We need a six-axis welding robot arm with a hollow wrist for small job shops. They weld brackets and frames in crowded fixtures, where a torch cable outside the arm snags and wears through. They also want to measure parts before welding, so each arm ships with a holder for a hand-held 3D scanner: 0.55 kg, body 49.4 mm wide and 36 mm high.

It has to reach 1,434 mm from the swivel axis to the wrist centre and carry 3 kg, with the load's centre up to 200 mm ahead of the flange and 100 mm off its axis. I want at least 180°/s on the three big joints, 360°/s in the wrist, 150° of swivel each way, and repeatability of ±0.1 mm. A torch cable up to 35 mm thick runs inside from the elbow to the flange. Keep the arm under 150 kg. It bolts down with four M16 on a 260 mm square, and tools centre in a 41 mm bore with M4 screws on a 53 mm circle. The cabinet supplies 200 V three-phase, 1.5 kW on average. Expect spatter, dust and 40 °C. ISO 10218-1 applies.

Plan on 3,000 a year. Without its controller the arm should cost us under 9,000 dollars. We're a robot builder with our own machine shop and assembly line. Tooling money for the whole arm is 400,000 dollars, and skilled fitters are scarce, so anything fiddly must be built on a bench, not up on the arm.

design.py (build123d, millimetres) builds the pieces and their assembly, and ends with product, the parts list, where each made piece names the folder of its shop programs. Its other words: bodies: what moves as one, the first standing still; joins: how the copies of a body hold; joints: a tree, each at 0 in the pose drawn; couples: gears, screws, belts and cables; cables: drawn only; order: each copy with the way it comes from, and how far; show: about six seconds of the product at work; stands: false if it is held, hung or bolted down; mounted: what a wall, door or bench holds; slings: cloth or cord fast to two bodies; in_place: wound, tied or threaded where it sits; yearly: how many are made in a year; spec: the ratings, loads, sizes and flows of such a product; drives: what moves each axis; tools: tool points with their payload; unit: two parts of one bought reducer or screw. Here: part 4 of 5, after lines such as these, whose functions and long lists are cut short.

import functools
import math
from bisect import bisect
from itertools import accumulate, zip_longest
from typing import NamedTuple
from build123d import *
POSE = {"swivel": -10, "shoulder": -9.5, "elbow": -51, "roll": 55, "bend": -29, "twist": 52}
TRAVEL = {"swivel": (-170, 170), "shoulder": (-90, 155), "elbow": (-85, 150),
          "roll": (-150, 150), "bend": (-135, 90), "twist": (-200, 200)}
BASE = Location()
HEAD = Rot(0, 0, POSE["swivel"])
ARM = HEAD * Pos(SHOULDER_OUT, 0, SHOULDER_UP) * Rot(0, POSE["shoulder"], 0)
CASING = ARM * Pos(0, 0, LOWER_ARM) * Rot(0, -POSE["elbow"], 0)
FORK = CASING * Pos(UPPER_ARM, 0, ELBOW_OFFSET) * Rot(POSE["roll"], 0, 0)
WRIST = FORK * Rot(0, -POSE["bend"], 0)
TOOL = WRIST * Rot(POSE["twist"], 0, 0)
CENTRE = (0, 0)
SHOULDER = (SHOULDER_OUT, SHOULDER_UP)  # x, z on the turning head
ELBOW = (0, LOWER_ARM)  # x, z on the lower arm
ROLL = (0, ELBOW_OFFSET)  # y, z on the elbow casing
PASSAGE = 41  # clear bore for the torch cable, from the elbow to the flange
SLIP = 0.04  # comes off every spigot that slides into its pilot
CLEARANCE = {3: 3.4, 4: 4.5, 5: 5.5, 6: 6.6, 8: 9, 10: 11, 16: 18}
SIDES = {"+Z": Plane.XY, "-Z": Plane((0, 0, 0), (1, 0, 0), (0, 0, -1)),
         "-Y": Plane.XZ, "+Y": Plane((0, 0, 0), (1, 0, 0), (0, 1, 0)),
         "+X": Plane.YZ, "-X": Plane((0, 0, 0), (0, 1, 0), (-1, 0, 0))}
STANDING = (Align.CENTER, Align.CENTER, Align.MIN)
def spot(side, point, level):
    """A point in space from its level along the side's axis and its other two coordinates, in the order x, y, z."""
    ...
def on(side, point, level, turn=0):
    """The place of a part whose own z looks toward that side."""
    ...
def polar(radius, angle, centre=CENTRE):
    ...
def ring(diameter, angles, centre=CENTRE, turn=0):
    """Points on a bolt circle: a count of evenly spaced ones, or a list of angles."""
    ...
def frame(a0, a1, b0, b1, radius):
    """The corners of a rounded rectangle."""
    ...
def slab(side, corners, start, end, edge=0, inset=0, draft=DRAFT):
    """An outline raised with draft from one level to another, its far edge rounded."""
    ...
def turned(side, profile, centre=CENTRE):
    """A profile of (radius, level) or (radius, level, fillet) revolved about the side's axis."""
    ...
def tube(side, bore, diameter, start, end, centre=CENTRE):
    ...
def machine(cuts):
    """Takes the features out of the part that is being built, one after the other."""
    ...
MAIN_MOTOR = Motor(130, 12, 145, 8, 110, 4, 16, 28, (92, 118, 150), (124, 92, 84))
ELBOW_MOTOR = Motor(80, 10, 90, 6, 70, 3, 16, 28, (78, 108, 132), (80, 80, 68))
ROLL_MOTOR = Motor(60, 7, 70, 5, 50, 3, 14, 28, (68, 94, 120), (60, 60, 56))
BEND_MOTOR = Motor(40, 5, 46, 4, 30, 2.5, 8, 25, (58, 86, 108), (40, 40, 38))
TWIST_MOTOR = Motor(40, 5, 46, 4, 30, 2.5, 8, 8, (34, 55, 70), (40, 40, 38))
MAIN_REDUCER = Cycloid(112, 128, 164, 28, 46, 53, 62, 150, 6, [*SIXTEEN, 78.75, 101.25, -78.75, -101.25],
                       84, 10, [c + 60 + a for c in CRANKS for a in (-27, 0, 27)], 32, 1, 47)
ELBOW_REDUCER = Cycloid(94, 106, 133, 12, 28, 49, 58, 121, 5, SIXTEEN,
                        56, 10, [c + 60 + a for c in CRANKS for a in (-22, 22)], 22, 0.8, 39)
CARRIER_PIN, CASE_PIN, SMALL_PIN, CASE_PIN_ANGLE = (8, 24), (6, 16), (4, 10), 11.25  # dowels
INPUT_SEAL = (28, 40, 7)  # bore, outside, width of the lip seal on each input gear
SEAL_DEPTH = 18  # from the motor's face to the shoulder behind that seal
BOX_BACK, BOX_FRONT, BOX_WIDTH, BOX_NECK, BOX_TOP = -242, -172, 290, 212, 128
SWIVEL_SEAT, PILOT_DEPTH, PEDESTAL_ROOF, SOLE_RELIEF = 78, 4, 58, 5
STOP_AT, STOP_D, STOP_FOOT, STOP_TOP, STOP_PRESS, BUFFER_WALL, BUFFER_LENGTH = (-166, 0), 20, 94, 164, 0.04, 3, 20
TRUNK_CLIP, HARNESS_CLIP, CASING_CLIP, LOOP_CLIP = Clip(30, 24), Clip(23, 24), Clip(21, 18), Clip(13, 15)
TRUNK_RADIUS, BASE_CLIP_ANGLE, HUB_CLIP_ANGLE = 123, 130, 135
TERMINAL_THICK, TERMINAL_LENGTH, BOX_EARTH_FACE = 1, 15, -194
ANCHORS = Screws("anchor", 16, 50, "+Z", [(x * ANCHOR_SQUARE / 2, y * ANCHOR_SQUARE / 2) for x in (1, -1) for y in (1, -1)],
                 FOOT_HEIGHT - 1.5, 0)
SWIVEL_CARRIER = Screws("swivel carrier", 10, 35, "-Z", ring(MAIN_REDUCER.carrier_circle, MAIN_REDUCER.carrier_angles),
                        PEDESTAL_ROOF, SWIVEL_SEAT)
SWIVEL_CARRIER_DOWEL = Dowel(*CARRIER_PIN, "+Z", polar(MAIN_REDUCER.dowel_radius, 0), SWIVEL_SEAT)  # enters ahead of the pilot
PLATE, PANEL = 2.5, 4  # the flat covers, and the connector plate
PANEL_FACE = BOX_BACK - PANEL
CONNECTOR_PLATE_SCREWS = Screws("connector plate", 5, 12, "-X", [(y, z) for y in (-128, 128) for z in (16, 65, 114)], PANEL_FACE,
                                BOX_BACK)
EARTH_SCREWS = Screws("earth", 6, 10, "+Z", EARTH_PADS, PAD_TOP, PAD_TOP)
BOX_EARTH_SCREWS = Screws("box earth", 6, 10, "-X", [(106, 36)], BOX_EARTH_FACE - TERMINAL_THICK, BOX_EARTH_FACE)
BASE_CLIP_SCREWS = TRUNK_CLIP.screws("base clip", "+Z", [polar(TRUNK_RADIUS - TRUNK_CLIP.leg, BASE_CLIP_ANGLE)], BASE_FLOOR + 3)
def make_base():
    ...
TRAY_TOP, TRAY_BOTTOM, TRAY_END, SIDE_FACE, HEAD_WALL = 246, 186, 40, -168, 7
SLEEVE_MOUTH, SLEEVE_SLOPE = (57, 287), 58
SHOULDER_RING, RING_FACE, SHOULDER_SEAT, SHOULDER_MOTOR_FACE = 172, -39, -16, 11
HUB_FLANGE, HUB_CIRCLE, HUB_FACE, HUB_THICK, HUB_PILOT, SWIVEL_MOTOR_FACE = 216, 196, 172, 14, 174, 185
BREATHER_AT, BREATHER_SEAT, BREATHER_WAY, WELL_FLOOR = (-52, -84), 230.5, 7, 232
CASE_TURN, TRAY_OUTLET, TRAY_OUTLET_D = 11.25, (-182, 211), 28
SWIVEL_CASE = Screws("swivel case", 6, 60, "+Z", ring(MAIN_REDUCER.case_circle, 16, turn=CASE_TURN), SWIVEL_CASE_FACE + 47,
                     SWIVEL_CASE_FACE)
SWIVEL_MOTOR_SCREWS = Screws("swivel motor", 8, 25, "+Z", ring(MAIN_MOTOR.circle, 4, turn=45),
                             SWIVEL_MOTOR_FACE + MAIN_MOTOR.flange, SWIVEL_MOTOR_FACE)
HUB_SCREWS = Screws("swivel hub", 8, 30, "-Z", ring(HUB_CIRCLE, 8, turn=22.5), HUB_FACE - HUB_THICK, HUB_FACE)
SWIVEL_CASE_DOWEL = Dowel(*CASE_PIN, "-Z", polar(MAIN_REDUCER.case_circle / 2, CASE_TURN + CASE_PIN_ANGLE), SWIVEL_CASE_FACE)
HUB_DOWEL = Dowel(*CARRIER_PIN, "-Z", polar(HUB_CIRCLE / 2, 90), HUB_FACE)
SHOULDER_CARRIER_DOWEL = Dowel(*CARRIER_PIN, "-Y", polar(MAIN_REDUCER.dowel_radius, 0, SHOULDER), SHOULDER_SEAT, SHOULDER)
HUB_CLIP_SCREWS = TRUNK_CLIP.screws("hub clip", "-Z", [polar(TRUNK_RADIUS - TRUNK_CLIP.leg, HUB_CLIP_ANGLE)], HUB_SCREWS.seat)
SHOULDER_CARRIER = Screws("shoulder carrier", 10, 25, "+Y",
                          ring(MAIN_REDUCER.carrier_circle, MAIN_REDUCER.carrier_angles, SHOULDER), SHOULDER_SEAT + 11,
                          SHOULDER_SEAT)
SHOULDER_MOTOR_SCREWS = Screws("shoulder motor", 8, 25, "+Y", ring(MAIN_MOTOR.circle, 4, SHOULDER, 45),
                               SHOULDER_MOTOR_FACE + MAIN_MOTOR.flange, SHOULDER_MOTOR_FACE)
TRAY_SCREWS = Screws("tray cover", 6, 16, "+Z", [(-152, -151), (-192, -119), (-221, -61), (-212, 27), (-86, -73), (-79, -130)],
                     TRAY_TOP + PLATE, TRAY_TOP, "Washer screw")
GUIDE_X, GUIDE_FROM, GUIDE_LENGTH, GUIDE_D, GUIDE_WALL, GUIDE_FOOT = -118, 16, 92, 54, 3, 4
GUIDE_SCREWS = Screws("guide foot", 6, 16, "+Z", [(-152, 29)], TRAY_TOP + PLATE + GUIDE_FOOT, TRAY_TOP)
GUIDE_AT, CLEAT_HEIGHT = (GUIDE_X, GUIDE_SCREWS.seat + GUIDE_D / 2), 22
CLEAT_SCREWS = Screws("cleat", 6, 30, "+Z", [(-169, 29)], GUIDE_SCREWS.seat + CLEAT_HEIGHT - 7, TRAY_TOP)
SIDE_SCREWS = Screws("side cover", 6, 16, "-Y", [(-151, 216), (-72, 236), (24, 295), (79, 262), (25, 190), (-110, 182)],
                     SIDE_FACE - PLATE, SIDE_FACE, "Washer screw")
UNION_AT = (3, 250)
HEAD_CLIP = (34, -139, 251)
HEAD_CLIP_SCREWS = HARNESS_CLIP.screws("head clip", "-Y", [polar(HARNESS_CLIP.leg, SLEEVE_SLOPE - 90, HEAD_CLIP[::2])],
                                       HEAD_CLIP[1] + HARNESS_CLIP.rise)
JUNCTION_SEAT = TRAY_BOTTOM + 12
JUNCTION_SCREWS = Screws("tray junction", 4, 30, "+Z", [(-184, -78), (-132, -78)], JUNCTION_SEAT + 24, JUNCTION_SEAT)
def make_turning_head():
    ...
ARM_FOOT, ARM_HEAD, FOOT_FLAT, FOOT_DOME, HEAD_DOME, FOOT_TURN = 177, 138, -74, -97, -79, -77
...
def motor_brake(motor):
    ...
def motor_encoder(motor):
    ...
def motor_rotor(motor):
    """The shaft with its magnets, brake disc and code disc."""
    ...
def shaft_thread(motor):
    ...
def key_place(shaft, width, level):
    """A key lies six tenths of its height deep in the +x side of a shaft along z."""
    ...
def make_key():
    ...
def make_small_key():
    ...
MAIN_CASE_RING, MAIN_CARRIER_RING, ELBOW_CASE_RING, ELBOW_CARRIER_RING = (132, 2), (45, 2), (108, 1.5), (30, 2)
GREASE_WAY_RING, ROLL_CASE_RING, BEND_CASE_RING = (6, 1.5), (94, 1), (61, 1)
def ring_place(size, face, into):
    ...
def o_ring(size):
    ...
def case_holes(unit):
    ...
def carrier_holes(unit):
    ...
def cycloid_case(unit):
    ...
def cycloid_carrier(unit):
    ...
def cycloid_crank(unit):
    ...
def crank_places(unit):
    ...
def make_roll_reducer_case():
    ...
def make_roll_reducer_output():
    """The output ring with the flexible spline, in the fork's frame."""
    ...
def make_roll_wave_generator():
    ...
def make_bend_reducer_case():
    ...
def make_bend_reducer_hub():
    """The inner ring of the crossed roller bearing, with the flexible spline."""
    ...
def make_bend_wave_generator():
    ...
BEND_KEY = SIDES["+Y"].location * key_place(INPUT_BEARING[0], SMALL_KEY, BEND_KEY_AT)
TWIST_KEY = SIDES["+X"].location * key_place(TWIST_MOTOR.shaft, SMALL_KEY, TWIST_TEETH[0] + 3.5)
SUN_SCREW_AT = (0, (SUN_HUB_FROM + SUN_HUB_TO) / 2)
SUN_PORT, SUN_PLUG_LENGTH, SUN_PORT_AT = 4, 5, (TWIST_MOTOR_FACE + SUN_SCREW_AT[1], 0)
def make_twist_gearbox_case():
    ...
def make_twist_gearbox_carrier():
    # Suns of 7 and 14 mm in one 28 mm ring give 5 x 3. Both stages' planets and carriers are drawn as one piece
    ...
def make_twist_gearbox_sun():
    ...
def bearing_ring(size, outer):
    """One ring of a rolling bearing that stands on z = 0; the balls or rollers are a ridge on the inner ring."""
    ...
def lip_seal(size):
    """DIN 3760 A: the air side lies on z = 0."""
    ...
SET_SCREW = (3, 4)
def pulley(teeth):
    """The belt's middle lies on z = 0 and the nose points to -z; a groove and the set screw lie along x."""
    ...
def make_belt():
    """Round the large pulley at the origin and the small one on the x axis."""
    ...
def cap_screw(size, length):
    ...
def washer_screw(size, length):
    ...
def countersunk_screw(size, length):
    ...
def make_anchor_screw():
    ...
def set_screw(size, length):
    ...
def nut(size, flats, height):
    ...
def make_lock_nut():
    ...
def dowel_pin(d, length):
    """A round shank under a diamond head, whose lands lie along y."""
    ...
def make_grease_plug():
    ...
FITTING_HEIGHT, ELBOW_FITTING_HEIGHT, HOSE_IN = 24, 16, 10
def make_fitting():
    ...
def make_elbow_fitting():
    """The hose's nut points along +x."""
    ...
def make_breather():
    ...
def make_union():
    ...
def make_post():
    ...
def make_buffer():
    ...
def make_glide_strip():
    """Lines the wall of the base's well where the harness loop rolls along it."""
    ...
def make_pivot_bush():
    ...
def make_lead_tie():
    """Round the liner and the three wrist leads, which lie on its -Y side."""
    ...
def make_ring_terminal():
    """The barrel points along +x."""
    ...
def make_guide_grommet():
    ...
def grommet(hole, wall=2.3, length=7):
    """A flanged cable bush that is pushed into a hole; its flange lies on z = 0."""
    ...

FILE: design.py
def make_neck_grommet():
    """Grips the wrist leads in the fork's neck; the liner hollows one side of it."""
    ends, half = (GUARD_TO + 5, LEAD_WAY_TO), math.degrees((BAND_WIDTH - BAND_THICK) / 2 / GROMMET_RADIUS)
    with BuildPart() as part:
        add(slab("X", WRIST_LEAD_WAY, *ends, inset=-0.1, draft=0))
        add([tube("X", 0, LINER_D, ends[0], LINER_TO), tube("X", 0, PASSAGE, *ends)], mode=Mode.SUBTRACT)
        with BuildSketch(Plane.YZ.offset(ends[0])):
            for _, angle in WRIST_LEADS[::2]:
                SlotArc(Edge.make_three_point_arc(*(polar(GROMMET_RADIUS, 90 + angle + a) for a in (-half, 0, half))), BAND_THICK)
            with Locations((0, GROMMET_RADIUS)):
                Circle(BAND_THICK / 2)
        extrude(amount=ends[1] - ends[0], dir=(1, 0, 0), mode=Mode.SUBTRACT)
    return part.part


def blanking_plug(hole, length):
    with BuildPart() as plug:
        add(turned("Z", [(0, 0), (hole / 2 + 0.1, 0, 1), (hole / 2 + 0.1, length, 1), (0, length)]))
    return plug.part


def make_hole_plug():
    return blanking_plug(KEY_HOLE, 8)


def make_gearbox_plug():
    return blanking_plug(SUN_PORT, SUN_PLUG_LENGTH)


def make_standoff():
    with BuildPart() as standoff:
        add(tube("Z", 3, STANDOFF[0], 0, STANDOFF[1]))
    return standoff.part


def make_base_socket():
    with BuildPart() as socket:
        with BuildSketch():
            RectangleRounded(43, 93, 4)
            with GridLocations(32, 83, 2, 2):
                Circle(CLEARANCE[4] / 2, mode=Mode.SUBTRACT)
        extrude(amount=SOCKET_FLANGE)
        add(slab("Z", frame(-21.5, 21.5, -36.5, 36.5, 5), SOCKET_FLANGE, 28))
        add(slab("Z", frame(-17, 17, -32, 32, 3), 12, 28, draft=0), mode=Mode.SUBTRACT)
        add(slab("Z", frame(-17, 17, -32, 32, 3), 0, PANEL_FACE - SOCKET_BACK, draft=0))  # contact insert
    return socket.part


def make_battery():
    with BuildPart() as battery:
        Box(*BATTERY_SIZE, align=STANDING)
        fillet(battery.edges().filter_by(Axis.X).group_by(Axis.Z)[-1], 6)
        with BuildSketch():
            SlotOverall(BATTERY_EARS + 10, 10)
            with GridLocations(BATTERY_EARS, 0, 2, 1):
                Circle(CLEARANCE[3] / 2, mode=Mode.SUBTRACT)
        extrude(amount=BATTERY_SCREWS.seat - BOX_BACK)
    return battery.part


def make_junction_block():
    (x0, y), (x1, _) = JUNCTION_SCREWS.points
    with BuildPart() as block:
        add(slab("Z", frame(x0 - 8, x1 + 8, y - 12, y + 12, 3), JUNCTION_SEAT, JUNCTION_SCREWS.seat, 1, draft=0))
        machine([JUNCTION_SCREWS.cleared()])
    return block.part


WRIST_BLOCK_FACE = WRIST_BLOCK_SCREWS.points[0][0] - 11


def make_wrist_connector():
    (x, z0), (_, z1) = WRIST_BLOCK_SCREWS.points
    with BuildPart() as block:
        add(slab("Y", frame(WRIST_BLOCK_FACE, 2 * x - WRIST_BLOCK_FACE, z0 - 5, z1 + 5, 4), DOME_FACE, WRIST_BLOCK_SCREWS.seat, 1,
                 draft=0))
        machine([WRIST_BLOCK_SCREWS.cleared()])
    return block.part


def make_tool_socket():
    with BuildPart() as socket:
        with BuildSketch(Plane(on("-Y", TOOL_SOCKET_SCREWS.points[0], SHELF_FACE, 40))):
            with Locations((7, 0)):
                RectangleRounded(27, 17, 4)
        extrude(amount=SHELF_FACE - TOOL_SOCKET_SCREWS.seat)
        machine([TOOL_SOCKET_SCREWS.cleared()])
    return socket.part


def harness_clip(clip):
    """Round the z axis, with its leg toward +x and its sole toward +y."""
    with BuildPart() as part:
        with BuildSketch():
            Circle(clip.rise)
            with Locations((0, clip.d / 2)):
                Rectangle(clip.leg + clip.screw + 1, clip.band, align=Align.MIN)
            with Locations((0, clip.d / 2 - clip.band)):
                Rectangle(clip.leg - clip.screw - 2, clip.band, align=Align.MIN)
            Circle(clip.d / 2, mode=Mode.SUBTRACT)
        extrude(amount=clip.width / 2, both=True)
        add(tube("Y", 0, CLEARANCE[clip.screw], 0, clip.d, (clip.leg, 0)), mode=Mode.SUBTRACT)
    return part.part


CLOTH, CUFF = 1, 20


def on_arm(x, y, z, d):
    """A station of the lower sleeve that is given in the lower arm's frame."""
    return (*(HEAD.inverse() * ARM * Pos(x, y, z)).position, d)


# Centre line (x, y, z) and diameter of the fabric sleeves, on the turning head and on the lower arm, between their straight cuffs.
RIBBED_NECK = 58  # from the head's clip to where the lower sleeve's cloth begins
LOWER_SLEEVE = [(*(Vector(HEAD_CLIP) + spot("Y", polar(RIBBED_NECK, SLEEVE_SLOPE), 0)), 52),
                (79, -138, 319, 58), (110, -135, 354, 59), (141, -136, 414, 59), (146, -138, 466, 60), (129, -140, 530, 57),
                (99, -116, 581, 56), (74, -99, 620, 50), on_arm(-49, -95, 222, 35),
                on_arm(*ARM_CLIPS[0][:2], ARM_RIBS[0] - CUFF / 2, HARNESS_CLIP.d)]
UPPER_SLEEVE = [(*ARM_CLIPS[1][:2], ARM_RIBS[1] + CUFF / 2, HARNESS_CLIP.d), (-45, -95, 420, 35), (-41, -98, 452, 52), (-33, -108, 507, 60),
                (-16, -125, 555, 64), (15, -131, 595, 62), (65, -119, 613, 57), (112, -98, 606, 56),
                (*(ARM.inverse() * CASING * Pos(spot("Y", polar(-14, 45, SPOUT_END), SPOUT_Y))).position, SPOUT_D - 2 * DOME_WALL)]
# Hoops ahead of each sleeve's first station, as (distance, diameter): the cuff, and on the lower one the ribs of its kink guard.
UPPER_NECK = [(CUFF, HARNESS_CLIP.d)]
LOWER_NECK = [*((RIBBED_NECK + hand * CUFF / 2, HARNESS_CLIP.d) for hand in (1, -1)),
              *((back, 42 - back % 4 * 1.5) for back in range(28, 2, -2))]


def sleeve(stations, neck, slopes, folds, depth):
    """A fabric sleeve, gathered into slanting folds; its cuffs rise at slopes in the XZ plane."""
    ends = [spot("Y", polar(1, slope), 0) for slope in slopes]
    path = Edge.make_spline([s[:3] for s in stations], ends)
    marks = [0, *(path.param_at_point(s[:3]) for s in stations[1:-1]), 1]
    start = Plane(path @ 0, ends[0].cross(Vector(0, 1, 0)), ends[0])
    outside, inside = ([Edge.make_circle(d / 2 - wall, start.offset(-back)) for back, d in neck] for wall in (0, CLOTH))
    for k in range(3 * folds + 2):
        t = min(1, k / (3 * folds))
        i = min(bisect(marks, t), len(marks) - 1)
        d = stations[i - 1][3] + (stations[i][3] - stations[i - 1][3]) * (t - marks[i - 1]) / (marks[i] - marks[i - 1])
        free = max(0, min(1, 8 * t - 0.5, 7.5 - 8 * t))
        radius = d / 2 - free * depth * (0, 0.15, 1)[k % 3] * (0.7 + 0.3 * math.sin(1.7 * k))
        plane = Plane(path @ t + (path % t) * CUFF * round(k - 3 * folds * t), (path % t).cross(Vector(0, 1, 0)), path % t)
        slant = Rot(free * 13 * math.sin(0.33 * k), free * 14 * math.sin(0.21 * k + 1), 0)
        for hoops, r in ((outside, radius), (inside, radius - CLOTH)):
            hoops.append(Edge.make_circle(r, Plane(plane.location * slant)))
    with BuildPart() as part:
        bands = [Face.make_surface_from_curves(a, b) for hoops in (outside, inside) for a, b in zip(hoops, hoops[1:])]
        add(Solid(Shell([*bands, *(Face(Wire([outside[k]]), [Wire([inside[k]])]) for k in (0, -1))])))
    return part.part


# ---------------------------------------------------------------- places

SWIVEL_CARRIER_AT, SWIVEL_CASE_AT = on("+Z", CENTRE, SWIVEL_SEAT), HEAD * on("+Z", CENTRE, SWIVEL_SEAT, CASE_TURN)
SWIVEL_ROTOR = on("-Z", CENTRE, SWIVEL_MOTOR_FACE)
SWIVEL_DRIVE = HEAD * SWIVEL_ROTOR
SHOULDER_CARRIER_AT, SHOULDER_CASE_AT = HEAD * on("-Y", SHOULDER, SHOULDER_SEAT), ARM * on("-Y", CENTRE, SHOULDER_SEAT, FOOT_TURN)
SHOULDER_DRIVE = HEAD * on("-Y", SHOULDER, SHOULDER_MOTOR_FACE)
ELBOW_CARRIER_AT, ELBOW_CASE_AT = ARM * on("+Y", ELBOW, ELBOW_SEAT, ELBOW_TURN), CASING * on("+Y", CENTRE, ELBOW_SEAT)
ELBOW_DRIVE, ELBOW_ROTOR = CASING * on("-Y", CENTRE, ELBOW_MOTOR_FACE), ARM * on("-Y", ELBOW, ELBOW_MOTOR_FACE, -ELBOW_TURN)
ROLL_LINE = CASING * Pos(0, *ROLL)
ROLL_DRIVE = CASING * on("+X", ROLL_MOTOR_AT, ROLL_MOTOR_FACE)
ROLL_ROTOR = ROLL_DRIVE * Rot(0, 0, meshing(ROLL_MOTOR_ANGLE, ROLL_PINION_TEETH, ROLL_GEAR_TEETH))
BEND_DRIVE = FORK * on("-Y", BEND_MOTOR_AT, BEND_MOTOR_FACE)
PULLEYS = [FORK * on("-Y", at, BELT_Y) for at in (BEND_MOTOR_AT, CENTRE)]
INPUT_BEARINGS = [FORK * on("+Y", CENTRE, y) for y in (CARTRIDGE_FROM, CARTRIDGE_TO - INPUT_BEARING[2])]
TWIST_LINE = WRIST * Pos(0, *TWIST_MOTOR_AT)
TWIST_DRIVE = TWIST_LINE * on("+X", CENTRE, TWIST_MOTOR_FACE)
SET_SCREW_HUBS = [*PULLEYS, TWIST_DRIVE * Pos(0, *SUN_SCREW_AT)]
TWIST_OUTPUT = TWIST_LINE * Rot(POSE["twist"] + meshing(-POSE["twist"], TWIST_PINION_TEETH, TWIST_GEAR_TEETH), 0, 0)
CLIPS = [HEAD * Pos(HEAD_CLIP) * Rot(0, 90 - SLEEVE_SLOPE, 0), *(ARM * Pos(at) * Rot(0, 180, 0) for at in ARM_CLIPS)]

BASE_CLIP_UP, HUB_CLIP_UP = BASE_CLIP_SCREWS.face + TRUNK_CLIP.rise, HUB_CLIP_SCREWS.face - TRUNK_CLIP.rise
TRUNK_CLIPS = [Rot(0, 0, BASE_CLIP_ANGLE + 180) * on("+Y", (-TRUNK_RADIUS, BASE_CLIP_UP), 0),
               HEAD * Rot(0, 0, HUB_CLIP_ANGLE + 180) * on("-Y", (-TRUNK_RADIUS, HUB_CLIP_UP), 0)]
TERMINALS = [on("-X", BOX_EARTH_SCREWS.points[0], BOX_EARTH_FACE, -90),
             ARM * on("-Y", ARM_EARTH_SCREWS.points[0], ARM_EARTH_SCREWS.face, -90),
             *(CASING * on("-Y", at, DOME_FACE, turn) for at, turn in zip(CASING_EARTH_SCREWS.points, (180, 230))),
             FORK * on("+Y", FORK_EARTH_SCREWS.points[0], FORK_EARTH_SCREWS.face)]
VENT_ELBOW = HEAD * on("-Z", BREATHER_AT, HUB_SCREWS.seat, 180)
# Every dowel with its body, the frame that it is drawn in and the piece that it is pressed into.
DOWELS = [("base", BASE, "Base", SWIVEL_CARRIER_DOWEL), ("turning head", HEAD, "Swivel hub", SWIVEL_CASE_DOWEL),
          *(("turning head", HEAD, "Turning head", pin) for pin in (HUB_DOWEL, SHOULDER_CARRIER_DOWEL)),
          *(("lower arm", ARM, "Lower arm", pin) for pin in (SHOULDER_CASE_DOWEL, ELBOW_CARRIER_DOWEL)),
          *(("casing", CASING, "Elbow casing", pin) for pin in (ELBOW_CASE_DOWEL, ROLL_CASE_DOWEL)),
          ("fork", FORK, "Fork", FORK_DOWEL), ("wrist", WRIST, "Wrist body", BEND_CASE_DOWEL),
          ("flange", TOOL, "Tool flange", TOOL_DOWEL)]
GREASE_PLUGS = [place * port.place()
                for place, ports in ((ARM, ARM_PORTS), (CASING, CASING_PORTS + ROLL_PORTS), (WRIST, [*WRIST_PORTS, HOOD_PORT]))
                for port in ports]
FITTINGS = [*(HEAD * port.place() for port in HUB_PORTS), CASING * on("-X", AIR_AT, AIR_FACE),
            CASING * on("-Y", AIR_FEED_AT, AIR_FEED_FACE)]
UNION_NUTS = [HEAD * on("+Y", UNION_AT, SIDE_FACE), on("+X", AIR_INLET_AT, BOX_BACK)]
MAIN_CARRIERS, MAIN_CASES = (SWIVEL_CARRIER_AT, SHOULDER_CARRIER_AT), (SWIVEL_CASE_AT, SHOULDER_CASE_AT)
MAIN_CRANKS = [unit * place for unit in MAIN_CARRIERS for place in crank_places(MAIN_REDUCER)]
ELBOW_CRANKS = [ELBOW_CARRIER_AT * place for place in crank_places(ELBOW_REDUCER)]
PINIONS = {"swivel rotor": (SWIVEL_ROTOR, SWIVEL_PINION), "shoulder rotor": (SHOULDER_DRIVE, SHOULDER_PINION),
           "elbow rotor": (ELBOW_ROTOR, ELBOW_PINION), "roll rotor": (ROLL_ROTOR, ROLL_PINION)}

# Every group of socket screws, with the body that carries it and the frame that it is drawn in.
SCREW_GROUPS = {group.name: (link, place, group)
                for link, place, groups in [
                    ("base", BASE, [SWIVEL_CARRIER, CONNECTOR_PLATE_SCREWS, EARTH_SCREWS, SOCKET_SCREWS, BOARD_SCREWS,
                                    BATTERY_SCREWS, BOX_EARTH_SCREWS, BASE_CLIP_SCREWS]),
                    ("turning head", HEAD, [SWIVEL_CASE, SWIVEL_MOTOR_SCREWS, HUB_SCREWS, SHOULDER_CARRIER, SHOULDER_MOTOR_SCREWS,
                                            TRAY_SCREWS, GUIDE_SCREWS, CLEAT_SCREWS, SIDE_SCREWS, JUNCTION_SCREWS,
                                            HEAD_CLIP_SCREWS, HUB_CLIP_SCREWS]),
                    ("lower arm", ARM, [SHOULDER_CASE, ELBOW_CARRIER, HARNESS_SCREWS, ARM_CLIP_SCREWS, ARM_EARTH_SCREWS]),
                    ("casing", CASING, [ELBOW_CASE, ELBOW_MOTOR_SCREWS, ROLL_CASE, ROLL_MOTOR_SCREWS, DOME_SCREWS,
                                        TOOL_SOCKET_SCREWS, CASING_CLIP_SCREWS, WRIST_BLOCK_SCREWS, CASING_EARTH_SCREWS]),
                    ("roll input", ROLL_LINE, [ROLL_GEAR_SCREWS]),
                    ("fork", FORK, [FORK_SCREWS, NEAR_COVER_SCREWS, FAR_COVER_SCREWS, MOTOR_PLATE_SCREWS, BEND_MOTOR_SCREWS,
                                    BEND_HUB, PIVOT_SCREWS, PRONG_CLIP_SCREWS, FORK_EARTH_SCREWS]),
                    ("bend input", FORK, [DRAW_SCREW]),
                    ("wrist", WRIST, [HOOD_SCREWS, HOOD_END_SCREWS, BEND_CASE, TWIST_DRIVE_SCREWS, JACKING_SCREWS, CAP_SCREWS]),
                    ("flange", TOOL, [TWIST_GEAR_SCREWS, TOOL_SCREWS, TIE_SCREWS]),
                    *((link, place, [pinion.screws(link)]) for link, (place, pinion) in PINIONS.items()),
                ] for group in groups}
SCREW_SHAPES = {"Screw": cap_screw, "Washer screw": washer_screw, "Countersunk screw": countersunk_screw}


def screws(size, length, kind="Screw"):
    screw = SCREW_SHAPES[kind](size, length)
    return [place * at * screw for _, place, group in SCREW_GROUPS.values() for at in group.places()
            if (group.size, group.length, group.kind) == (size, length, kind)]


def screw_names(group):
    owners = [other.name for _, _, other in SCREW_GROUPS.values() if other.piece == group.piece for _ in other.points]
    return [f"{group.piece}-{k + 1}" for k, owner in enumerate(owners) if owner == group.name]


def dowels(size):
    return [place * pin.place() * dowel_pin(*size) for _, place, _, pin in DOWELS if pin[:2] == size]


def dowel_name(pin):
    return f"Dowel {pin.d}x{pin.length}-{[other for *_, other in DOWELS if other[:2] == pin[:2]].index(pin) + 1}"


if __name__ == "__main__":
    main_stator, main_brake, main_encoder, main_rotor = (make(MAIN_MOTOR)
                                                         for make in (motor_stator, motor_brake, motor_encoder, motor_rotor))
    main_case, main_carrier, main_crank = (make(MAIN_REDUCER) for make in (cycloid_case, cycloid_carrier, cycloid_crank))
    elbow_crank, input_seal = cycloid_crank(ELBOW_REDUCER), lip_seal(INPUT_SEAL)
    grease_plug, fitting = make_grease_plug(), make_fitting()
    assembly = Compound(children=[
        BASE * make_base(),  # Base-1
        *[place * make_anchor_screw() for place in ANCHORS.places()],  # Anchor screw
        BASE * make_connector_plate(),  # Connector plate-1
        *[on("-X", at, PANEL_FACE) * make_base_socket() for at in SOCKETS_AT],  # Base socket
        *[on("+X", at, PANEL_FACE) * make_standoff() for at in BOARD_SCREWS.points],  # Standoff
        on("+X", BOARD_AT, BOARD_LEVEL) * make_battery_board(),  # Battery board-1
        on("+X", BATTERY_AT, BOX_BACK) * make_battery(),  # Battery-1
        on("-X", AIR_INLET_AT, PANEL_FACE) * make_union(),  # Air union-1
        *[place * make_ring_terminal() for place in TERMINALS],  # Earth terminal
        *[place * harness_clip(TRUNK_CLIP) for place in TRUNK_CLIPS],  # Trunk clip
        BASE * make_glide_strip(),  # Glide strip-1
        Pos(*STOP_AT) * make_stop_pin(),  # Stop pin-1
        Pos(*STOP_AT) * make_buffer(),  # Swivel buffer-1
        *[place * main_carrier for place in MAIN_CARRIERS],  # Main reducer carrier
        *[place * main_case for place in MAIN_CASES],  # Main reducer case
        *[place * main_crank for place in MAIN_CRANKS],  # Main reducer crank
        *[place * ring_place(MAIN_CARRIER_RING, 0, 1) * o_ring(MAIN_CARRIER_RING) for place in MAIN_CARRIERS],  # Carrier O-ring
        *[place * ring_place(MAIN_CASE_RING, MAIN_REDUCER.flange_to, -1) * o_ring(MAIN_CASE_RING) for place in MAIN_CASES],  # Case O-ring
        *[place * main_stator for place in (SWIVEL_DRIVE, SHOULDER_DRIVE)],  # Main motor stator
        *[place * main_brake for place in (SWIVEL_DRIVE, SHOULDER_DRIVE)],  # Main motor brake
        *[place * main_encoder for place in (SWIVEL_DRIVE, SHOULDER_DRIVE)],  # Main motor encoder
        *[place * main_rotor for place in (SWIVEL_ROTOR, SHOULDER_DRIVE)],  # Main motor rotor
        *[place * key_place(pinion.motor.shaft, KEY, KEY_FROM + KEY_LENGTH / 2) * make_key() for place, pinion in PINIONS.values()],  # Key
        *[place * Pos(0, 0, SEAL_DEPTH - INPUT_SEAL[2]) * input_seal for place in (SWIVEL_DRIVE, SHOULDER_DRIVE, ELBOW_DRIVE)],  # Input seal
        SWIVEL_ROTOR * make_swivel_input_gear(),  # Swivel input gear-1
        SHOULDER_DRIVE * make_shoulder_input_gear(),  # Shoulder input gear-1
        HEAD * make_swivel_hub(),  # Swivel hub-1
        VENT_ELBOW * make_elbow_fitting(),  # Elbow fitting-1
        HEAD * Pos(*BREATHER_AT) * ring_place(VENT_RING, HUB_FACE, -1) * o_ring(VENT_RING),  # Vent O-ring-1
        HEAD * make_turning_head(),  # Turning head-1
        HEAD * make_junction_block(),  # Junction block-1
        HEAD * on("+Y", TRAY_OUTLET, TRAY_END) * grommet(TRAY_OUTLET_D),  # Tray grommet-1
        HEAD * make_tray_cover(),  # Tray cover-1
        HEAD * make_side_cover(),  # Side cover-1
        HEAD * on("-Y", UNION_AT, SIDE_FACE - PLATE) * make_union(),  # Grease union-1
        *[place * nut(UNION_D, 19, 5) for place in UNION_NUTS],  # Union nut
        HEAD * on("+Z", BREATHER_AT, BREATHER_SEAT) * make_breather(),  # Breather-1
        HEAD * make_guide_foot(),  # Guide foot-1
        HEAD * on("+Y", GUIDE_AT, GUIDE_FROM) * make_guide_tube(),  # Guide tube-1
        HEAD * on("-Y", GUIDE_AT, GUIDE_FROM) * make_guide_grommet(),  # Guide grommet-1
        HEAD * on("+Z", CLEAT_SCREWS.points[0], GUIDE_SCREWS.seat) * make_cleat(),  # Cleat-1
        *[place * fitting for place in FITTINGS],  # Fitting
        HEAD * sleeve(LOWER_SLEEVE, LOWER_NECK, (SLEEVE_SLOPE, 90 - POSE["shoulder"]), 15, 4.5),  # Lower sleeve-1
        ARM * make_lower_arm(),  # Lower arm-1
        ARM * make_harness_plate(),  # Harness plate-1
        ARM * sleeve(UPPER_SLEEVE, UPPER_NECK, (90, 45 + POSE["elbow"]), 16, 5),  # Upper sleeve-1
        *[place * harness_clip(HARNESS_CLIP) for place in CLIPS],  # Harness clip
        CASING * Pos(CASING_CLIP_AT) * Rot(0, 45, 0) * harness_clip(CASING_CLIP),  # Casing clip-1
        CASING * Pos(LOOP_CLIP_AT) * Rot(0, -90, 0) * harness_clip(LOOP_CLIP),  # Loop clip-1
        FORK * Pos(PRONG_CLIP_AT) * Rot(0, 90, 180) * harness_clip(PRONG_CLIP),  # Prong clip-1
        *[place * grease_plug for place in GREASE_PLUGS],  # Grease plug
        ELBOW_CARRIER_AT * cycloid_carrier(ELBOW_REDUCER),  # Elbow reducer carrier-1
        ELBOW_CASE_AT * cycloid_case(ELBOW_REDUCER),  # Elbow reducer case-1
        *[place * elbow_crank for place in ELBOW_CRANKS],  # Elbow reducer crank
        ELBOW_CASE_AT * ring_place(ELBOW_CASE_RING, ELBOW_REDUCER.flange_to, -1) * o_ring(ELBOW_CASE_RING),  # Elbow O-ring-1
        ELBOW_CARRIER_AT * ring_place(ELBOW_CARRIER_RING, 0, 1) * o_ring(ELBOW_CARRIER_RING),  # Elbow carrier O-ring-1
        ELBOW_CARRIER_AT * Pos(*GREASE_WAY_AT) * ring_place(GREASE_WAY_RING, 0, 1) * o_ring(GREASE_WAY_RING),  # Grease way O-ring-1
        ELBOW_DRIVE * motor_stator(ELBOW_MOTOR),  # Elbow motor stator-1
        ELBOW_DRIVE * motor_brake(ELBOW_MOTOR),  # Elbow motor brake-1
        ELBOW_DRIVE * motor_encoder(ELBOW_MOTOR),  # Elbow motor encoder-1
        ELBOW_ROTOR * motor_rotor(ELBOW_MOTOR),  # Elbow motor rotor-1
        ELBOW_ROTOR * make_elbow_input_gear(),  # Elbow input gear-1
        CASING * make_elbow_casing(),  # Elbow casing-1
        CASING * make_domed_cover(),  # Domed cover-1
        CASING * make_wrist_connector(),  # Wrist connector-1
        CASING * make_tool_socket(),  # Tool socket-1
        *[CASING * on(*outlet) * grommet(OUTLET_D) for outlet in OUTLETS],  # Casing grommet
        ROLL_DRIVE * motor_stator(ROLL_MOTOR),  # Roll motor stator-1
        ROLL_DRIVE * motor_brake(ROLL_MOTOR),  # Roll motor brake-1
        ROLL_DRIVE * motor_encoder(ROLL_MOTOR),  # Roll motor encoder-1
        ROLL_ROTOR * motor_rotor(ROLL_MOTOR),  # Roll motor rotor-1
        ROLL_DRIVE * make_centring_ring(),  # Centring ring-1
        ROLL_ROTOR * make_roll_pinion(),  # Roll pinion-1
        ROLL_LINE * make_roll_gear(),  # Roll gear-1
        ROLL_LINE * on("+X", CENTRE, ROLL_SEAL_FROM) * lip_seal(ROLL_SEAL),  # Roll seal-1
        ROLL_LINE * make_roll_reducer_case(),  # Roll reducer case-1
        ROLL_LINE * on("+X", CENTRE, ROLL_CASE_FACE) * ring_place(ROLL_CASE_RING, 0, 1) * o_ring(ROLL_CASE_RING),  # Roll O-ring-1
        ROLL_LINE * make_roll_wave_generator(),  # Roll wave generator-1
        FORK * make_roll_reducer_output(),  # Roll reducer output-1
        FORK * on("+X", CENTRE, LINER_BEARING_FROM) * bearing_ring(LINER_BEARING, outer=True),  # Liner bearing outer ring-1
        FORK * on("+X", CENTRE, LINER_BEARING_FROM) * bearing_ring(LINER_BEARING, outer=False),  # Liner bearing inner ring-1
        FORK * make_roll_liner(),  # Roll liner-1
        FORK * on("-Z", LINER_SCREW_AT, (SLIP - LINER_D) / 2 - LINER_SCREW[1]) * set_screw(*LINER_SCREW),  # Liner screw-1
        FORK * make_lead_tie(),  # Lead tie-1
        FORK * make_lead_guard(),  # Lead guard-1
        FORK * make_neck_grommet(),  # Neck grommet-1
        FORK * make_fork(),  # Fork-1
        FORK * make_belt_cover(),  # Belt cover-1
        FORK * make_cable_cover(),  # Cable cover-1
        *[FORK * on("+Z", at, POST_FACE) * make_post() for at in POST_POINTS],  # Post

        *[FORK * on("+X", at, GAP_ROOT - 5) * make_hole_plug() for at in KEY_HOLES],  # Hole plug
        BEND_DRIVE * motor_stator(BEND_MOTOR),  # Bend motor stator-1
        BEND_DRIVE * motor_brake(BEND_MOTOR),  # Bend motor brake-1
        BEND_DRIVE * motor_encoder(BEND_MOTOR),  # Bend motor encoder-1
        BEND_DRIVE * motor_rotor(BEND_MOTOR),  # Bend motor rotor-1
        FORK * make_motor_plate(),  # Motor plate-1
        PULLEYS[0] * pulley(MOTOR_PULLEY_TEETH),  # Motor pulley-1
        PULLEYS[1] * pulley(BEND_PULLEY_TEETH),  # Bend pulley-1
        *[place * on("+X", CENTRE, SHAFT_FLAT + SET_SCREW[1]) * set_screw(*SET_SCREW) for place in SET_SCREW_HUBS],  # Set screw
        FORK * on("-Y", CENTRE, BELT_Y, BELT_SLOPE) * make_belt(),  # Belt-1
        FORK * make_bearing_cartridge(),  # Bearing cartridge-1
        *[place * bearing_ring(INPUT_BEARING, outer=True) for place in INPUT_BEARINGS],  # Input bearing outer ring
        *[place * bearing_ring(INPUT_BEARING, outer=False) for place in INPUT_BEARINGS],  # Input bearing inner ring
        FORK * make_bend_input_shaft(),  # Bend input shaft-1
        *[place * make_small_key() for place in (FORK * BEND_KEY, TWIST_OUTPUT * TWIST_KEY)],  # Small key
        FORK * make_bend_wave_generator(),  # Bend wave generator-1
        FORK * make_bend_reducer_hub(),  # Bend reducer hub-1
        WRIST * make_bend_reducer_case(),  # Bend reducer case-1
        WRIST * on("-Y", CENTRE, BEND_CASE_FACE) * ring_place(BEND_CASE_RING, 0, 1) * o_ring(BEND_CASE_RING),  # Bend O-ring-1
        FORK * make_hollow_pivot(),  # Hollow pivot-1
        FORK * make_pivot_bush(),  # Pivot bush-1
        WRIST * on("+Y", CENTRE, PIVOT_FROM) * bearing_ring(PIVOT_BEARING, outer=True),  # Pivot bearing outer ring-1
        WRIST * on("+Y", CENTRE, PIVOT_FROM) * bearing_ring(PIVOT_BEARING, outer=False),  # Pivot bearing inner ring-1
        WRIST * make_wrist_body(),  # Wrist body-1
        WRIST * make_motor_cover(),  # Motor cover-1
        TWIST_DRIVE * motor_stator(TWIST_MOTOR),  # Twist motor stator-1
        TWIST_DRIVE * motor_brake(TWIST_MOTOR),  # Twist motor brake-1
        TWIST_DRIVE * motor_encoder(TWIST_MOTOR),  # Twist motor encoder-1
        TWIST_DRIVE * motor_rotor(TWIST_MOTOR),  # Twist motor rotor-1
        TWIST_DRIVE * make_twist_gearbox_sun(),  # Twist gearbox sun-1
        WRIST * Pos(0, *BUSH_AT) * make_mesh_bush(),  # Mesh bush-1
        TWIST_LINE * make_twist_gearbox_case(),  # Twist gearbox case-1
        TWIST_LINE * on("-Y", SUN_PORT_AT, TWIST_MOTOR.square / 2) * make_gearbox_plug(),  # Gearbox plug-1
        TWIST_OUTPUT * make_twist_gearbox_carrier(),  # Twist gearbox carrier-1
        TWIST_OUTPUT * make_twist_pinion(),  # Twist pinion-1
        TOOL * make_twist_gear(),  # Twist gear-1
        WRIST * on("+X", CENTRE, CHAMBER_FLOOR - 6) * lip_seal(GEAR_SEAL),  # Gear seal-1
        WRIST * on("+X", CENTRE, TWIST_BEARING_FROM) * bearing_ring(TWIST_BEARING, outer=True),  # Twist bearing outer ring-1
        WRIST * on("+X", CENTRE, TWIST_BEARING_FROM) * bearing_ring(TWIST_BEARING, outer=False),  # Twist bearing inner ring-1
        WRIST * make_bearing_cap(),  # Bearing cap-1
        WRIST * on("-X", CENTRE, CAP_FACE - 0.5) * lip_seal(FLANGE_SEAL),  # Flange seal-1
        TOOL * make_tool_flange(),  # Tool flange-1
        TOOL * make_tool_bracket(),  # Tool bracket-1
        *[TOOL * Pos(0, y, 0) * make_clamp_plate() for y in (CLAMP_HALF, -CLAMP_HALF - CLAMP_THICK)],  # Clamp plate
        *[TOOL * Pos(0, y, 0) * make_clamp_pad() for y in (CLAMP_HALF - PAD_THICK, -CLAMP_HALF)],  # Clamp pad
        *[TOOL * on("-Y", at, TIE_SCREWS.face) * make_lock_nut() for at in TIE_SCREWS.points],  # Nut M4
        TOOL * make_scanner(),  # Scanner-1
        *dowels(SMALL_PIN),  # Dowel 4x10
        *dowels(CASE_PIN),  # Dowel 6x16
        *dowels(CARRIER_PIN),  # Dowel 8x24
        *screws(3, 8, "Countersunk screw"),  # Countersunk screw M3x8
        *screws(6, 16, "Washer screw"),  # Washer screw M6x16
        *screws(6, 30, "Washer screw"),  # Washer screw M6x30
        *screws(10, 35, "Washer screw"),  # Washer screw M10x35
        *screws(3, 6),  # Screw M3x6
        *screws(3, 10),  # Screw M3x10
        *screws(3, 16),  # Screw M3x16
        *screws(3, 20),  # Screw M3x20
        *screws(3, 60),  # Screw M3x60
        *screws(4, 8),  # Screw M4x8
        *screws(4, 10),  # Screw M4x10
        *screws(4, 12),  # Screw M4x12
        *screws(4, 20),  # Screw M4x20
        *screws(4, 25),  # Screw M4x25
        *screws(4, 30),  # Screw M4x30
        *screws(4, 35),  # Screw M4x35
        *screws(4, 80),  # Screw M4x80
        *screws(5, 12),  # Screw M5x12
        *screws(5, 16),  # Screw M5x16
        *screws(5, 25),  # Screw M5x25
        *screws(5, 35),  # Screw M5x35
        *screws(5, 40),  # Screw M5x40
        *screws(5, 70),  # Screw M5x70
        *screws(6, 10),  # Screw M6x10
        *screws(6, 16),  # Screw M6x16
        *screws(6, 20),  # Screw M6x20
        *screws(6, 30),  # Screw M6x30
        *screws(6, 60),  # Screw M6x60
        *screws(8, 25),  # Screw M8x25
        *screws(8, 30),  # Screw M8x30
        *screws(10, 25),  # Screw M10x25
        *screws(10, 35),  # Screw M10x35
    ])


# ---------------------------------------------------------------- the product

BLUE, CAST_ALUMINIUM, GEAR_STEEL = "#0c52cc paint", "aluminium A356", "case-hardening steel 16MnCr5"
MOTOR_PARTS = ("stator", "brake", "encoder", "rotor")


def made(name, material, finish, cuts=()):
    return {name: {"folder": name.lower().replace(" ", "_"), "material": material, "finish": finish, "threads": threads(*cuts)}}


def bought(name, what, material, finish, grams, **more):
    return {name: {"bought": what, "material": material, "finish": finish, "grams": grams, **more}}


def stud(size, length, pitch=0):
    return [thread(size, "Z", CENTRE, 0, -length, male=True, pitch=pitch)]


def motor_pieces(name, motor, rating, grams):
    what, pieces = f"AC servo motor 200 V {rating}, with shaft seal, 24 V brake and absolute encoder", {}
    for part, share in zip(MOTOR_PARTS, (0.56, 0.16, 0.06, 0.22)):
        tapped = threads(shaft_thread(motor)) if part == "rotor" and motor.shaft > 8 else []
        pieces |= bought(f"{name} motor {part}", what, "steel", "bright steel" if part == "rotor" else "#17171a paint",
                         round(share * grams), threads=tapped)
    return pieces


def cycloid_pieces(name, unit, torque, grams):
    what = f"cycloidal reducer {unit.flange}, 121 to 1, {torque} N m, with angular contact main bearings and lip seal"
    return {**bought(f"{name} reducer case", what, "alloy steel", "grey steel", grams[0], threads=threads(case_holes(unit))),
            **bought(f"{name} reducer carrier", what, "alloy steel", "bright steel", grams[1],
                     threads=threads(carrier_holes(unit))),
            **bought(f"{name} reducer crank", what, "alloy steel", "bright steel", grams[2])}


def bearing_pieces(name, what, grams):
    return {**bought(f"{name} bearing outer ring", what, "bearing steel", "ground steel", 0.6 * grams),
            **bought(f"{name} bearing inner ring", what, "bearing steel", "ground steel", 0.4 * grams)}


def screw_entry(group):
    size, finish = f"M{group.size}x{group.length}", BLUE if group.size == 6 or group.piece in SPRAYED else "blackened steel"
    if group.kind != "Washer screw":
        return {"bought": ("ISO4762 " if group.kind == "Screw" else "ISO10642 ") + size, "finish": finish}
    return {"bought": f"socket head cap screw {size}, class 12.9, with captive hardened washer", "material": "alloy steel",
            "finish": finish, "grams": round(washer_screw(group.size, group.length).volume * 0.00785, 1),
            "threads": stud(group.size, group.length - group.washer[1])}


def copies(piece, *numbers):
    return [f"{piece}-{k}" for k in numbers]


def ones(*pieces):
    return [f"{piece}-1" for piece in pieces]


def motor_case(name, number=1):
    return [f"{name} motor {part}-{number}" for part in MOTOR_PARTS[:3]]


def point(place, *at):
    return list((place * Pos(*at)).position)


def toward(place, side):
    return list((place * Pos(SIDES[side].z_dir)).position - place.position)


def hinge(name, parent, place, side, moves=None):
    joint = {"name": name, "type": "hinge", "on": parent, "moves": moves or name, "at": list(place.position),
             "axis": toward(place, side)}
    return joint | ({"range": [end - POSE[name] for end in TRAVEL[name]]} if name in TRAVEL else {})


def put(names, place=BASE, side="+Z", travel=60):
    return {"put": [names] if isinstance(names, str) else names, "from": toward(place, side), "travel": travel}


def tighten(name, reach=30):
    _, place, group = SCREW_GROUPS[name]
    return put(screw_names(group), place, group.side, group.length + reach)


def pin_in(pin):
    place = next(place for _, place, _, other in DOWELS if other == pin)
    return put(dowel_name(pin), place, pin.side, 90)


def aside(name, steps, place, side, travel):
    """A group that is built on the bench and then fitted."""
    return [{"group": name, "steps": steps}, put("@" + name, place, side, travel)]


def geared_motor(axis, motor, number, key, gear, way_in=None, on_spigot=()):
    """The steps that key the gear to a motor and screw the motor on, straight unless another way in is given."""
    place, _ = PINIONS[f"{axis} rotor"]
    steps = [put([*motor_case(motor, number), f"{motor} motor rotor-{number}"]), *(put(name, place) for name in on_spigot),
             put(f"Key-{key}", place, "+X"), put(gear, place), tighten(f"{axis} rotor")]
    group, straight = aside(f"{axis} motor", steps, place, "-Z", 130)
    return [group, *(way_in or [straight, tighten(f"{axis} motor", 120)])]


# The swivel motor and its screws go into their well, and come out of it, with the arm in place.
INTO_THE_WELL = [{"put": ["@swivel motor"],
                  "path": [point(HEAD, *move) for move in ((0, 0, 70), (-22, 0, 0), (0, 0, 60), (0, 220, 0))]},
                 *({"put": [name], "path": [[0, 0, 145], point(HEAD, -200, 4 * y, 0)]}
                   for name, (_, y) in zip(screw_names(SWIVEL_MOTOR_SCREWS), SWIVEL_MOTOR_SCREWS.points))]
FRAMES = {"base": BASE, "turning head": HEAD, "lower arm": ARM, "casing": CASING, "fork": FORK, "wrist": WRIST, "flange": TOOL}


def run(link, *points):
    return [(link, Vector(point(FRAMES[link], *tuple(p)[:3]))) for p in points]


def carried(link, route):
    return [(link, at) for _, at in route]


def headings(route):
    """The way that a lead runs at each point: that of the arc through the point and its neighbours."""
    legs = [(b - a) / (b - a).length ** 2 for (_, a), (_, b) in zip(route, route[1:])]
    return [(a + b).normalized() for a, b in zip(legs[:1] + legs, legs + legs[-1:])]


def cable(d, route, finish="black rubber"):
    return {"d": d, "finish": finish,
            "through": [[link, list(at), list(heading)] for (link, at), heading in zip(route, headings(route))]}


def clipped(link, at, slope, width=CUFF):
    """Through a clip whose axis rises at slope in the XZ plane."""
    return run(link, *(Vector(at) + spot("Y", polar(along * width, slope), 0) for along in (-0.5, 0, 0.5)))


# The harness from the junction block through the side box, both sleeves and the lower arm to its clip under the domed cover.
# It takes the outside of the sleeves' bends, which leaves every lead slack over the whole travel of shoulder and elbow.
SPINE = (run("turning head", (-166, -90, 210), (-166, -94, 210), (-152, -126, 210), (-115, -139, 210), (-55, -139, 210),
             (-8, -139, 214))
         + clipped("turning head", HEAD_CLIP, SLEEVE_SLOPE)
         + run("turning head", (63, -139, 294), (118, -137, 351), (150, -140, 412), (155, -144, 468), (136, -146, 535))
         + carried("lower arm", run("turning head", *LOWER_SLEEVE[6:9])) + clipped("lower arm", ARM_CLIPS[0], 90))
PAST_LOWER_SLEEVE = len(SPINE)
SPINE += (clipped("lower arm", ARM_CLIPS[1], 90)
          + run("lower arm", (-48, -97, 414), (-35, -89, 465), (-47, -105, 513), (-26, -135, 549), (-3, -135, 600))
          + carried("casing", run("lower arm", (38, -138, 617), (70, -115, 624), (123, -81, 590)))
          + run("casing", (111, -82, 93)) + clipped("casing", CASING_CLIP_AT, 45, CASING_CLIP.width))
STRANDS = [CENTRE, *ring(13.4, 6), *ring(17.4, (30, 90, 150))]


def strand(number):
    """One of the ten leads that lie close together along the harness, 21 mm across in all."""
    across, route = Vector(0, 0, 1), []
    for (link, at), heading in zip(SPINE, headings(SPINE)):
        across = (across - heading * across.dot(heading)).normalized()
        route.append((link, at + across * STRANDS[number][0] + heading.cross(across) * STRANDS[number][1]))
    return route


# The loop's bend moves half as far as the swivel: 85 degrees each way, with 10 degrees or more of leg between it and each clip.
LOOP_BEND = 35 + POSE["swivel"] / 2


def swivel_loop(inward, nested):
    """From the base's clip round the pedestal, up in a half circle on the wall and back to the hub's clip."""
    radius, low, high = TRUNK_RADIUS - inward, BASE_CLIP_UP + nested, HUB_CLIP_UP - nested
    bend = [polar((high - low) / 2, angle, (0, (low + high) / 2)) for angle in range(-75, 76, 30)]
    return (run("base", *((*polar(radius, BASE_CLIP_ANGLE + a), low) for a in (4, -4, -30, -58, -86)),
                *((*polar(radius, LOOP_BEND - math.degrees(along / radius)), z) for along, z in bend))
            + run("turning head", *((*polar(radius, HUB_CLIP_ANGLE + a), high) for a in (-81, -55, -30, -4, 4))))


def junction_plug(x, z=210):
    return run("turning head", *((x, JUNCTION_SCREWS.points[0][1] + out, z) for out in (16, 12)))


def from_panel(at):
    return run("base", (SOCKET_BACK, *at), (SOCKET_BACK + 4, *at))


def into_terminal(link, place):
    return [(link, Vector(point(place, TERMINAL_LENGTH + out, 0, 2.5))) for out in (4, 0)]


def battery_lead(k):
    """From one pole of the battery to the board's inlet."""
    y = BOARD_AT[0] + BOARD_PLUGS[0]
    return run("base", (BOX_BACK + BATTERY_SIZE[2], y, 46 - k), (-212 + k, y, 51 - k), (-207 + k, y, 66), (-216 + k, y, 80 + k),
               (BOARD_SCREWS.seat, y, BOARD_AT[1] + k))


def backup_lead(k):
    """From the board's outlet to the encoder socket."""
    y = BOARD_AT[0] + BOARD_PLUGS[1]
    return run("base", (BOARD_SCREWS.seat, y, BOARD_AT[1] + k * OUTLET_PITCH), (-215, -34, 86 + k), (-203, -12, 92 + k),
               (-203, 8, 92 + k), (-213, 24, 90 + k), (SOCKET_BACK, SOCKETS_AT[1][0], 88 + k))


def head_lead(x, z, *onward):
    """From the junction block out through the far wall of the tray, and over the table."""
    out = TRAY_OUTLET[0] + x, TRAY_OUTLET[1] + z
    return junction_plug(*out)[1:] + run("turning head", (out[0], 28, out[1]), (out[0], 52, out[1]), (-160 + x, 95 - x, 222 + z),
                                         (-105, 128 - 1.4 * x, 244 + z), *onward)


def beam_outlet(x, z):
    return run("casing", *((BEAM_OUTLET[0] + x, y, BEAM_OUTLET[1] + z) for y in (34, 46)))


def roll_outlet(z):
    return run("casing", *((x, ROLL_OUTLET[0], ROLL_OUTLET[1] + z) for x in (120, 108)))


def wrist_plug(z):
    """Into the wrist connector."""
    return run("casing", *((WRIST_BLOCK_FACE - out, LOOP_CLIP_AT[1], z) for out in (4, 0)))


def loop_clip(y, z):
    return clipped("casing", Vector(LOOP_CLIP_AT) + (0, y, z), 180, LOOP_CLIP.width)


def along_liner(number):
    """From the tie, a quarter turn round the liner inside the guard, and through the neck grommet."""
    tied, flat = WRIST_LEADS[number]
    stations = [(GUARD_FROM, 180), (GUARD_FROM + 23, 170), (GUARD_FROM + 50, 135), (GUARD_FROM + 77, 100), (GUARD_TO, 90)]
    return run("fork", *((TIE_AT + x, *polar(WRIST_LEAD_RADIUS, 180 + tied)) for x in (-3, 3)),
               *((x, *polar(BAND_RADIUS, angle + flat)) for x, angle in stations),
               *((x, *polar(GROMMET_RADIUS, 90 + flat)) for x in (GUARD_TO + 6, LEAD_WAY_TO)))


def wrist_lead(route):
    """One lead in three stretches: round as far as the tie, flat to its first point in the motor room, and round again."""
    lead, tie = cable(WRIST_LEAD_D, route), [link for link, _ in route].index("fork") + 1
    through, room = lead["through"], tie + len(along_liner(0)) - 1
    return [lead | {"through": through[:tie + 1]}, lead | {"d": BAND_THICK, "through": through[tie:room + 1]},
            lead | {"through": through[room:]}]


POWER_TRUNK = (from_panel(SOCKETS_AT[0]) + run("base", (-200, 81, 62), (-162, 68, 50), (-117, 69, 36)) + swivel_loop(0, -6.5)
               + run("turning head", (-114, 53, 160), (-129, 24, 186), (-139, -4, 206)) + junction_plug(-149))
SIGNAL_TRUNK = (from_panel(SOCKETS_AT[1]) + run("base", (-195, 31, 64), (-150, 45, 57), (-116, 64, 51)) + swivel_loop(0, 8.5)
                + run("turning head", (-111, 55, 141), (-122, 29, 159), (-128, 2, 186), (-130, -25, 204)) + junction_plug(-132))
AIR_HOSE = (from_panel(AIR_INLET_AT) + run("base", (-190, -2, 62), (-140, 28, 52), (-101, 62, 44)) + swivel_loop(11, 3.5)
            + run("turning head", (-98, 60, 142), (-110, 41, 155), (-115, 13, 181), (-115, -22, 205), (-117, -80, 215),
                  (-122, -112, 226), (-93, -154, 220)) + strand(2)[4:]
            + run("casing", (158, -99, 165), (163, -104, 205), (156, -86, 239),
                  *((AIR_FEED_AT[0], AIR_FEED_FACE - FITTING_HEIGHT - out, AIR_FEED_AT[1]) for out in (2, -HOSE_IN))))
ELBOW_POWER = (strand(0) + run("casing", (156, -66, 163), (161, -37, 162), (156, -14, 122), (142, -5, 87), (134, 13, 64))
               + beam_outlet(4, -2) + run("casing", (116, 115, 40), (79, 172, 9), (46, 182, 0), (42, 182, 0)))
ELBOW_SIGNAL = (strand(5) + run("casing", (161, -63, 151), (166, -34, 145), (149, -17, 114), (132, -4, 86), (126, 14, 64))
                + beam_outlet(-4, -2) + run("casing", (107, 112, 40), (73, 164, 9), (46, 173, 0), (42, 173, 0)))
TOOL_LEAD = (strand(7) + run("casing", (170, -68, 154), (157, -36, 137), (149, -9, 121), (137, 4, 90), (130, 18, 69))
             + beam_outlet(0, 4) + run("casing", (117, 66, 71), (90, 69, 78), (30, 55, 78), (-22, 42, 79),
                                       *((TOOL_LEAD_AT[0], y, TOOL_LEAD_AT[1]) for y in (20, 14, SHELF_FACE))))
ROLL_POWER = (strand(6) + run("casing", (157, -62, 157), (169, -40, 160), (151, -2, 153)) + roll_outlet(-3.5)
              + run("casing", (78, 17, 158), (41, 32, 183), (31, 35, 209), (31, 35, 213)))
ROLL_SIGNAL = (strand(1) + run("casing", (150, -64, 165), (153, -35, 165), (144, -3, 161)) + roll_outlet(3.5)
               + run("casing", (80, 18, 165), (51, 37, 184), (40, 35, 209), (40, 35, 213)))
BEND_FEED = strand(4) + run("casing", (172, -84, 166)) + wrist_plug(169)
TWIST_FEED = strand(3) + run("casing", (173, -90, 168)) + wrist_plug(178)
# From the loop clip to the liner's tie the wrist's leads hang in a free loop, long enough for both ends of the roll.
BEND_LEAD = (wrist_plug(LOOP_CLIP_AT[2] - WRIST_LEAD_D / 2)[::-1] + loop_clip(0, -WRIST_LEAD_D / 2)
             + run("casing", (152, -81, 204), (137, -71, 220), (130, -40, 219), (129, -27, 198), (138, -23, 183)) + along_liner(0)
             + run("fork", (-324, 11, 31), (-325, 30, 37), (-341, 58, 41), (-339, 86, 41), (-299, 90, 42),
                   (-288, 50, 42), (-288, 44, 42)))
FORK_EARTH = (into_terminal("casing", TERMINALS[3])[::-1] + run("casing", (199, -79, 203)) + loop_clip(-4.4, 0)
              + run("casing", (153, -88, 204), (132, -76, 230), (126, -49, 223), (133, -36, 191), (151, -20, 181)) + along_liner(1)
              + run("fork", (-322, 16, 38), (-315, 28, 45), (-303, 55, 52), (-307, 72, 52)) + into_terminal("fork", TERMINALS[4]))
# The twist lead lies in the prong's tip like a clock spring: 280 mm of it close from 28 to 20 mm radius over the bend's travel.
# Radius and y at every 45 degrees, on through the hollow pivot to the corner of the motor.
COIL = [(29, 95), (26, 95), *[(24, 95)] * 4, (24, 94), (24, 91), (24, 88), (24, 88), (24, 88), (23, 88), (22, 88), (21, 88),
        (19.5, 87.5), (18, 85.5), (18, 81.5), (18, 77), (18, 72.5), (17.5, 68), (16, 63)]
TWIST_LEAD = (wrist_plug(LOOP_CLIP_AT[2] + WRIST_LEAD_D / 2)[::-1] + loop_clip(0, WRIST_LEAD_D / 2)
              + run("casing", (150, -82, 214), (137, -73, 231), (128, -42, 233), (131, -28, 213), (145, -26, 190)) + along_liner(2)
              + run("fork", (-326, 14, 26), (-314, 46, 26), (-308, 71, 29), (-279, 91, 33), (-200, 89, 30), (-136, 92, 14))
              + clipped("fork", PRONG_CLIP_AT, 0, PRONG_CLIP.width) + run("fork", (-54, 92, 8), (-36, 92, -6))
              + run("fork", *(spot("Y", polar(radius, 225 + 45 * k), y) for k, (radius, y) in enumerate(COIL)))
              + run("wrist", *((x, *polar(CORNER_LEAD + 0.1, 45, TWIST_MOTOR_AT))
                               for x in (-16, TWIST_MOTOR_FACE - TWIST_MOTOR.ends[1]))))
HUB_NUTS = HUB_PORTS[0].seat - FITTING_HEIGHT
GREASE_HOSE = run("turning head", *(spot("Y", UNION_AT, SIDE_FACE - PLATE + UNION_LENGTH + out) for out in (-HOSE_IN, 1)),
                  (-8, -131, 244), (-43, -117, 221), (-59, -113, 178), (-47, -129, 150), (-17, -132, 140),
                  *(spot("Y", HUB_PORTS[0].at, HUB_NUTS - out) for out in (2, -HOSE_IN)))
VENT_HOSE = (run("turning head", *(spot("X", HUB_PORTS[1].at, HUB_NUTS - out) for out in (-HOSE_IN, 2)), (-127, -10, 141),
                 (-130, -44, 141), (-102, -76, 142))
             + [("turning head", Vector(point(VENT_ELBOW, FITTING_HEIGHT + out, 0, ELBOW_FITTING_HEIGHT))) for out in (2, -HOSE_IN)])
BOX_EARTH = run("base", (SOCKET_BACK, 98, 88), (-226, 98, 88), (-210, 100, 87),
                (-198, 105, 74)) + into_terminal("base", TERMINALS[0])
ARM_EARTH = (strand(8)[:PAST_LOWER_SLEEVE] + run("lower arm", (-51, -108, 296), (-66, -96, 310))
             + into_terminal("lower arm", TERMINALS[1]))
CASING_EARTH = strand(9) + into_terminal("casing", TERMINALS[2])
TOOL_LOOP = run("turning head", (705, -21, 462), (623, -75, 456), (575, -77, 475), (530, -56, 533), (503, -22, 621),
                (484, 0, 728), (456, 0, 821), (439, 0, 885), (422, 0, 955))
TOOL_CABLE = (run("flange", (SCANNER_END + 26, 0, 0), (SCANNER_END + 30, 0, 0))
              + carried("wrist", run("flange", (440, -56, -23), (418, -132, 17)) + TOOL_LOOP[:2])
              + carried("fork", TOOL_LOOP[2:]) + run("fork", (-335, 0, -8), (-380, 0, 0), (-490, 0, 2))
              + run("casing", (104, -3, 192), (76, -10, 179), (46, -18, 160), (12, -24, 131), (-14, -24, 104), (-29, -24, 88)))

# Joint, motor and its copy, rated and peak N m, degrees a second. Rated: motor torque x ratio x 0.8, or the reducer's rating if less, but only 30 for the roll.
DRIVES = [("swivel", "Main", 1, 460, 1250, 220), ("shoulder", "Main", 2, 460, 1250, 200), ("elbow", "Elbow", 1, 230, 610, 220),
          ("roll", "Roll", 1, 30, 60, 410), ("bend", "Bend", 1, 16, 34, 410), ("twist", "Twist", 1, 6, 15, 610)]
CYCLOIDS = [("swivel", "base", "Main", 1, (1, 2, 3), MAIN_CRANKS[:3], "+Z"),
            ("shoulder", "turning head", "Main", 2, (4, 5, 6), MAIN_CRANKS[3:], "-Z"),
            ("elbow", "lower arm", "Elbow", 1, (1, 2, 3), ELBOW_CRANKS, "-Z")]
ROLL_UNIT = ("strain wave reducer, large-bore hollow unit 32, 50 to 1, 43 N m, bore 55.1, with crossed roller bearing and seals, "
             "Harmonic Drive FBS-32-50-2UH")
BEND_UNIT = "strain wave reducer, flat unit 17, 50 to 1, 16 N m, with sealed crossed roller bearing, greased for life"
TWIST_UNIT = "planetary gearbox 40, two stages, 15 to 1, 2.5 N m, 5 arcmin"
SPRAYED = [group.piece for group in (ELBOW_CARRIER, DOME_SCREWS, JACKING_SCREWS)]
SLEEVE = "spatter-resistant fabric sleeve 60"

BODIES = {
    "base": [],
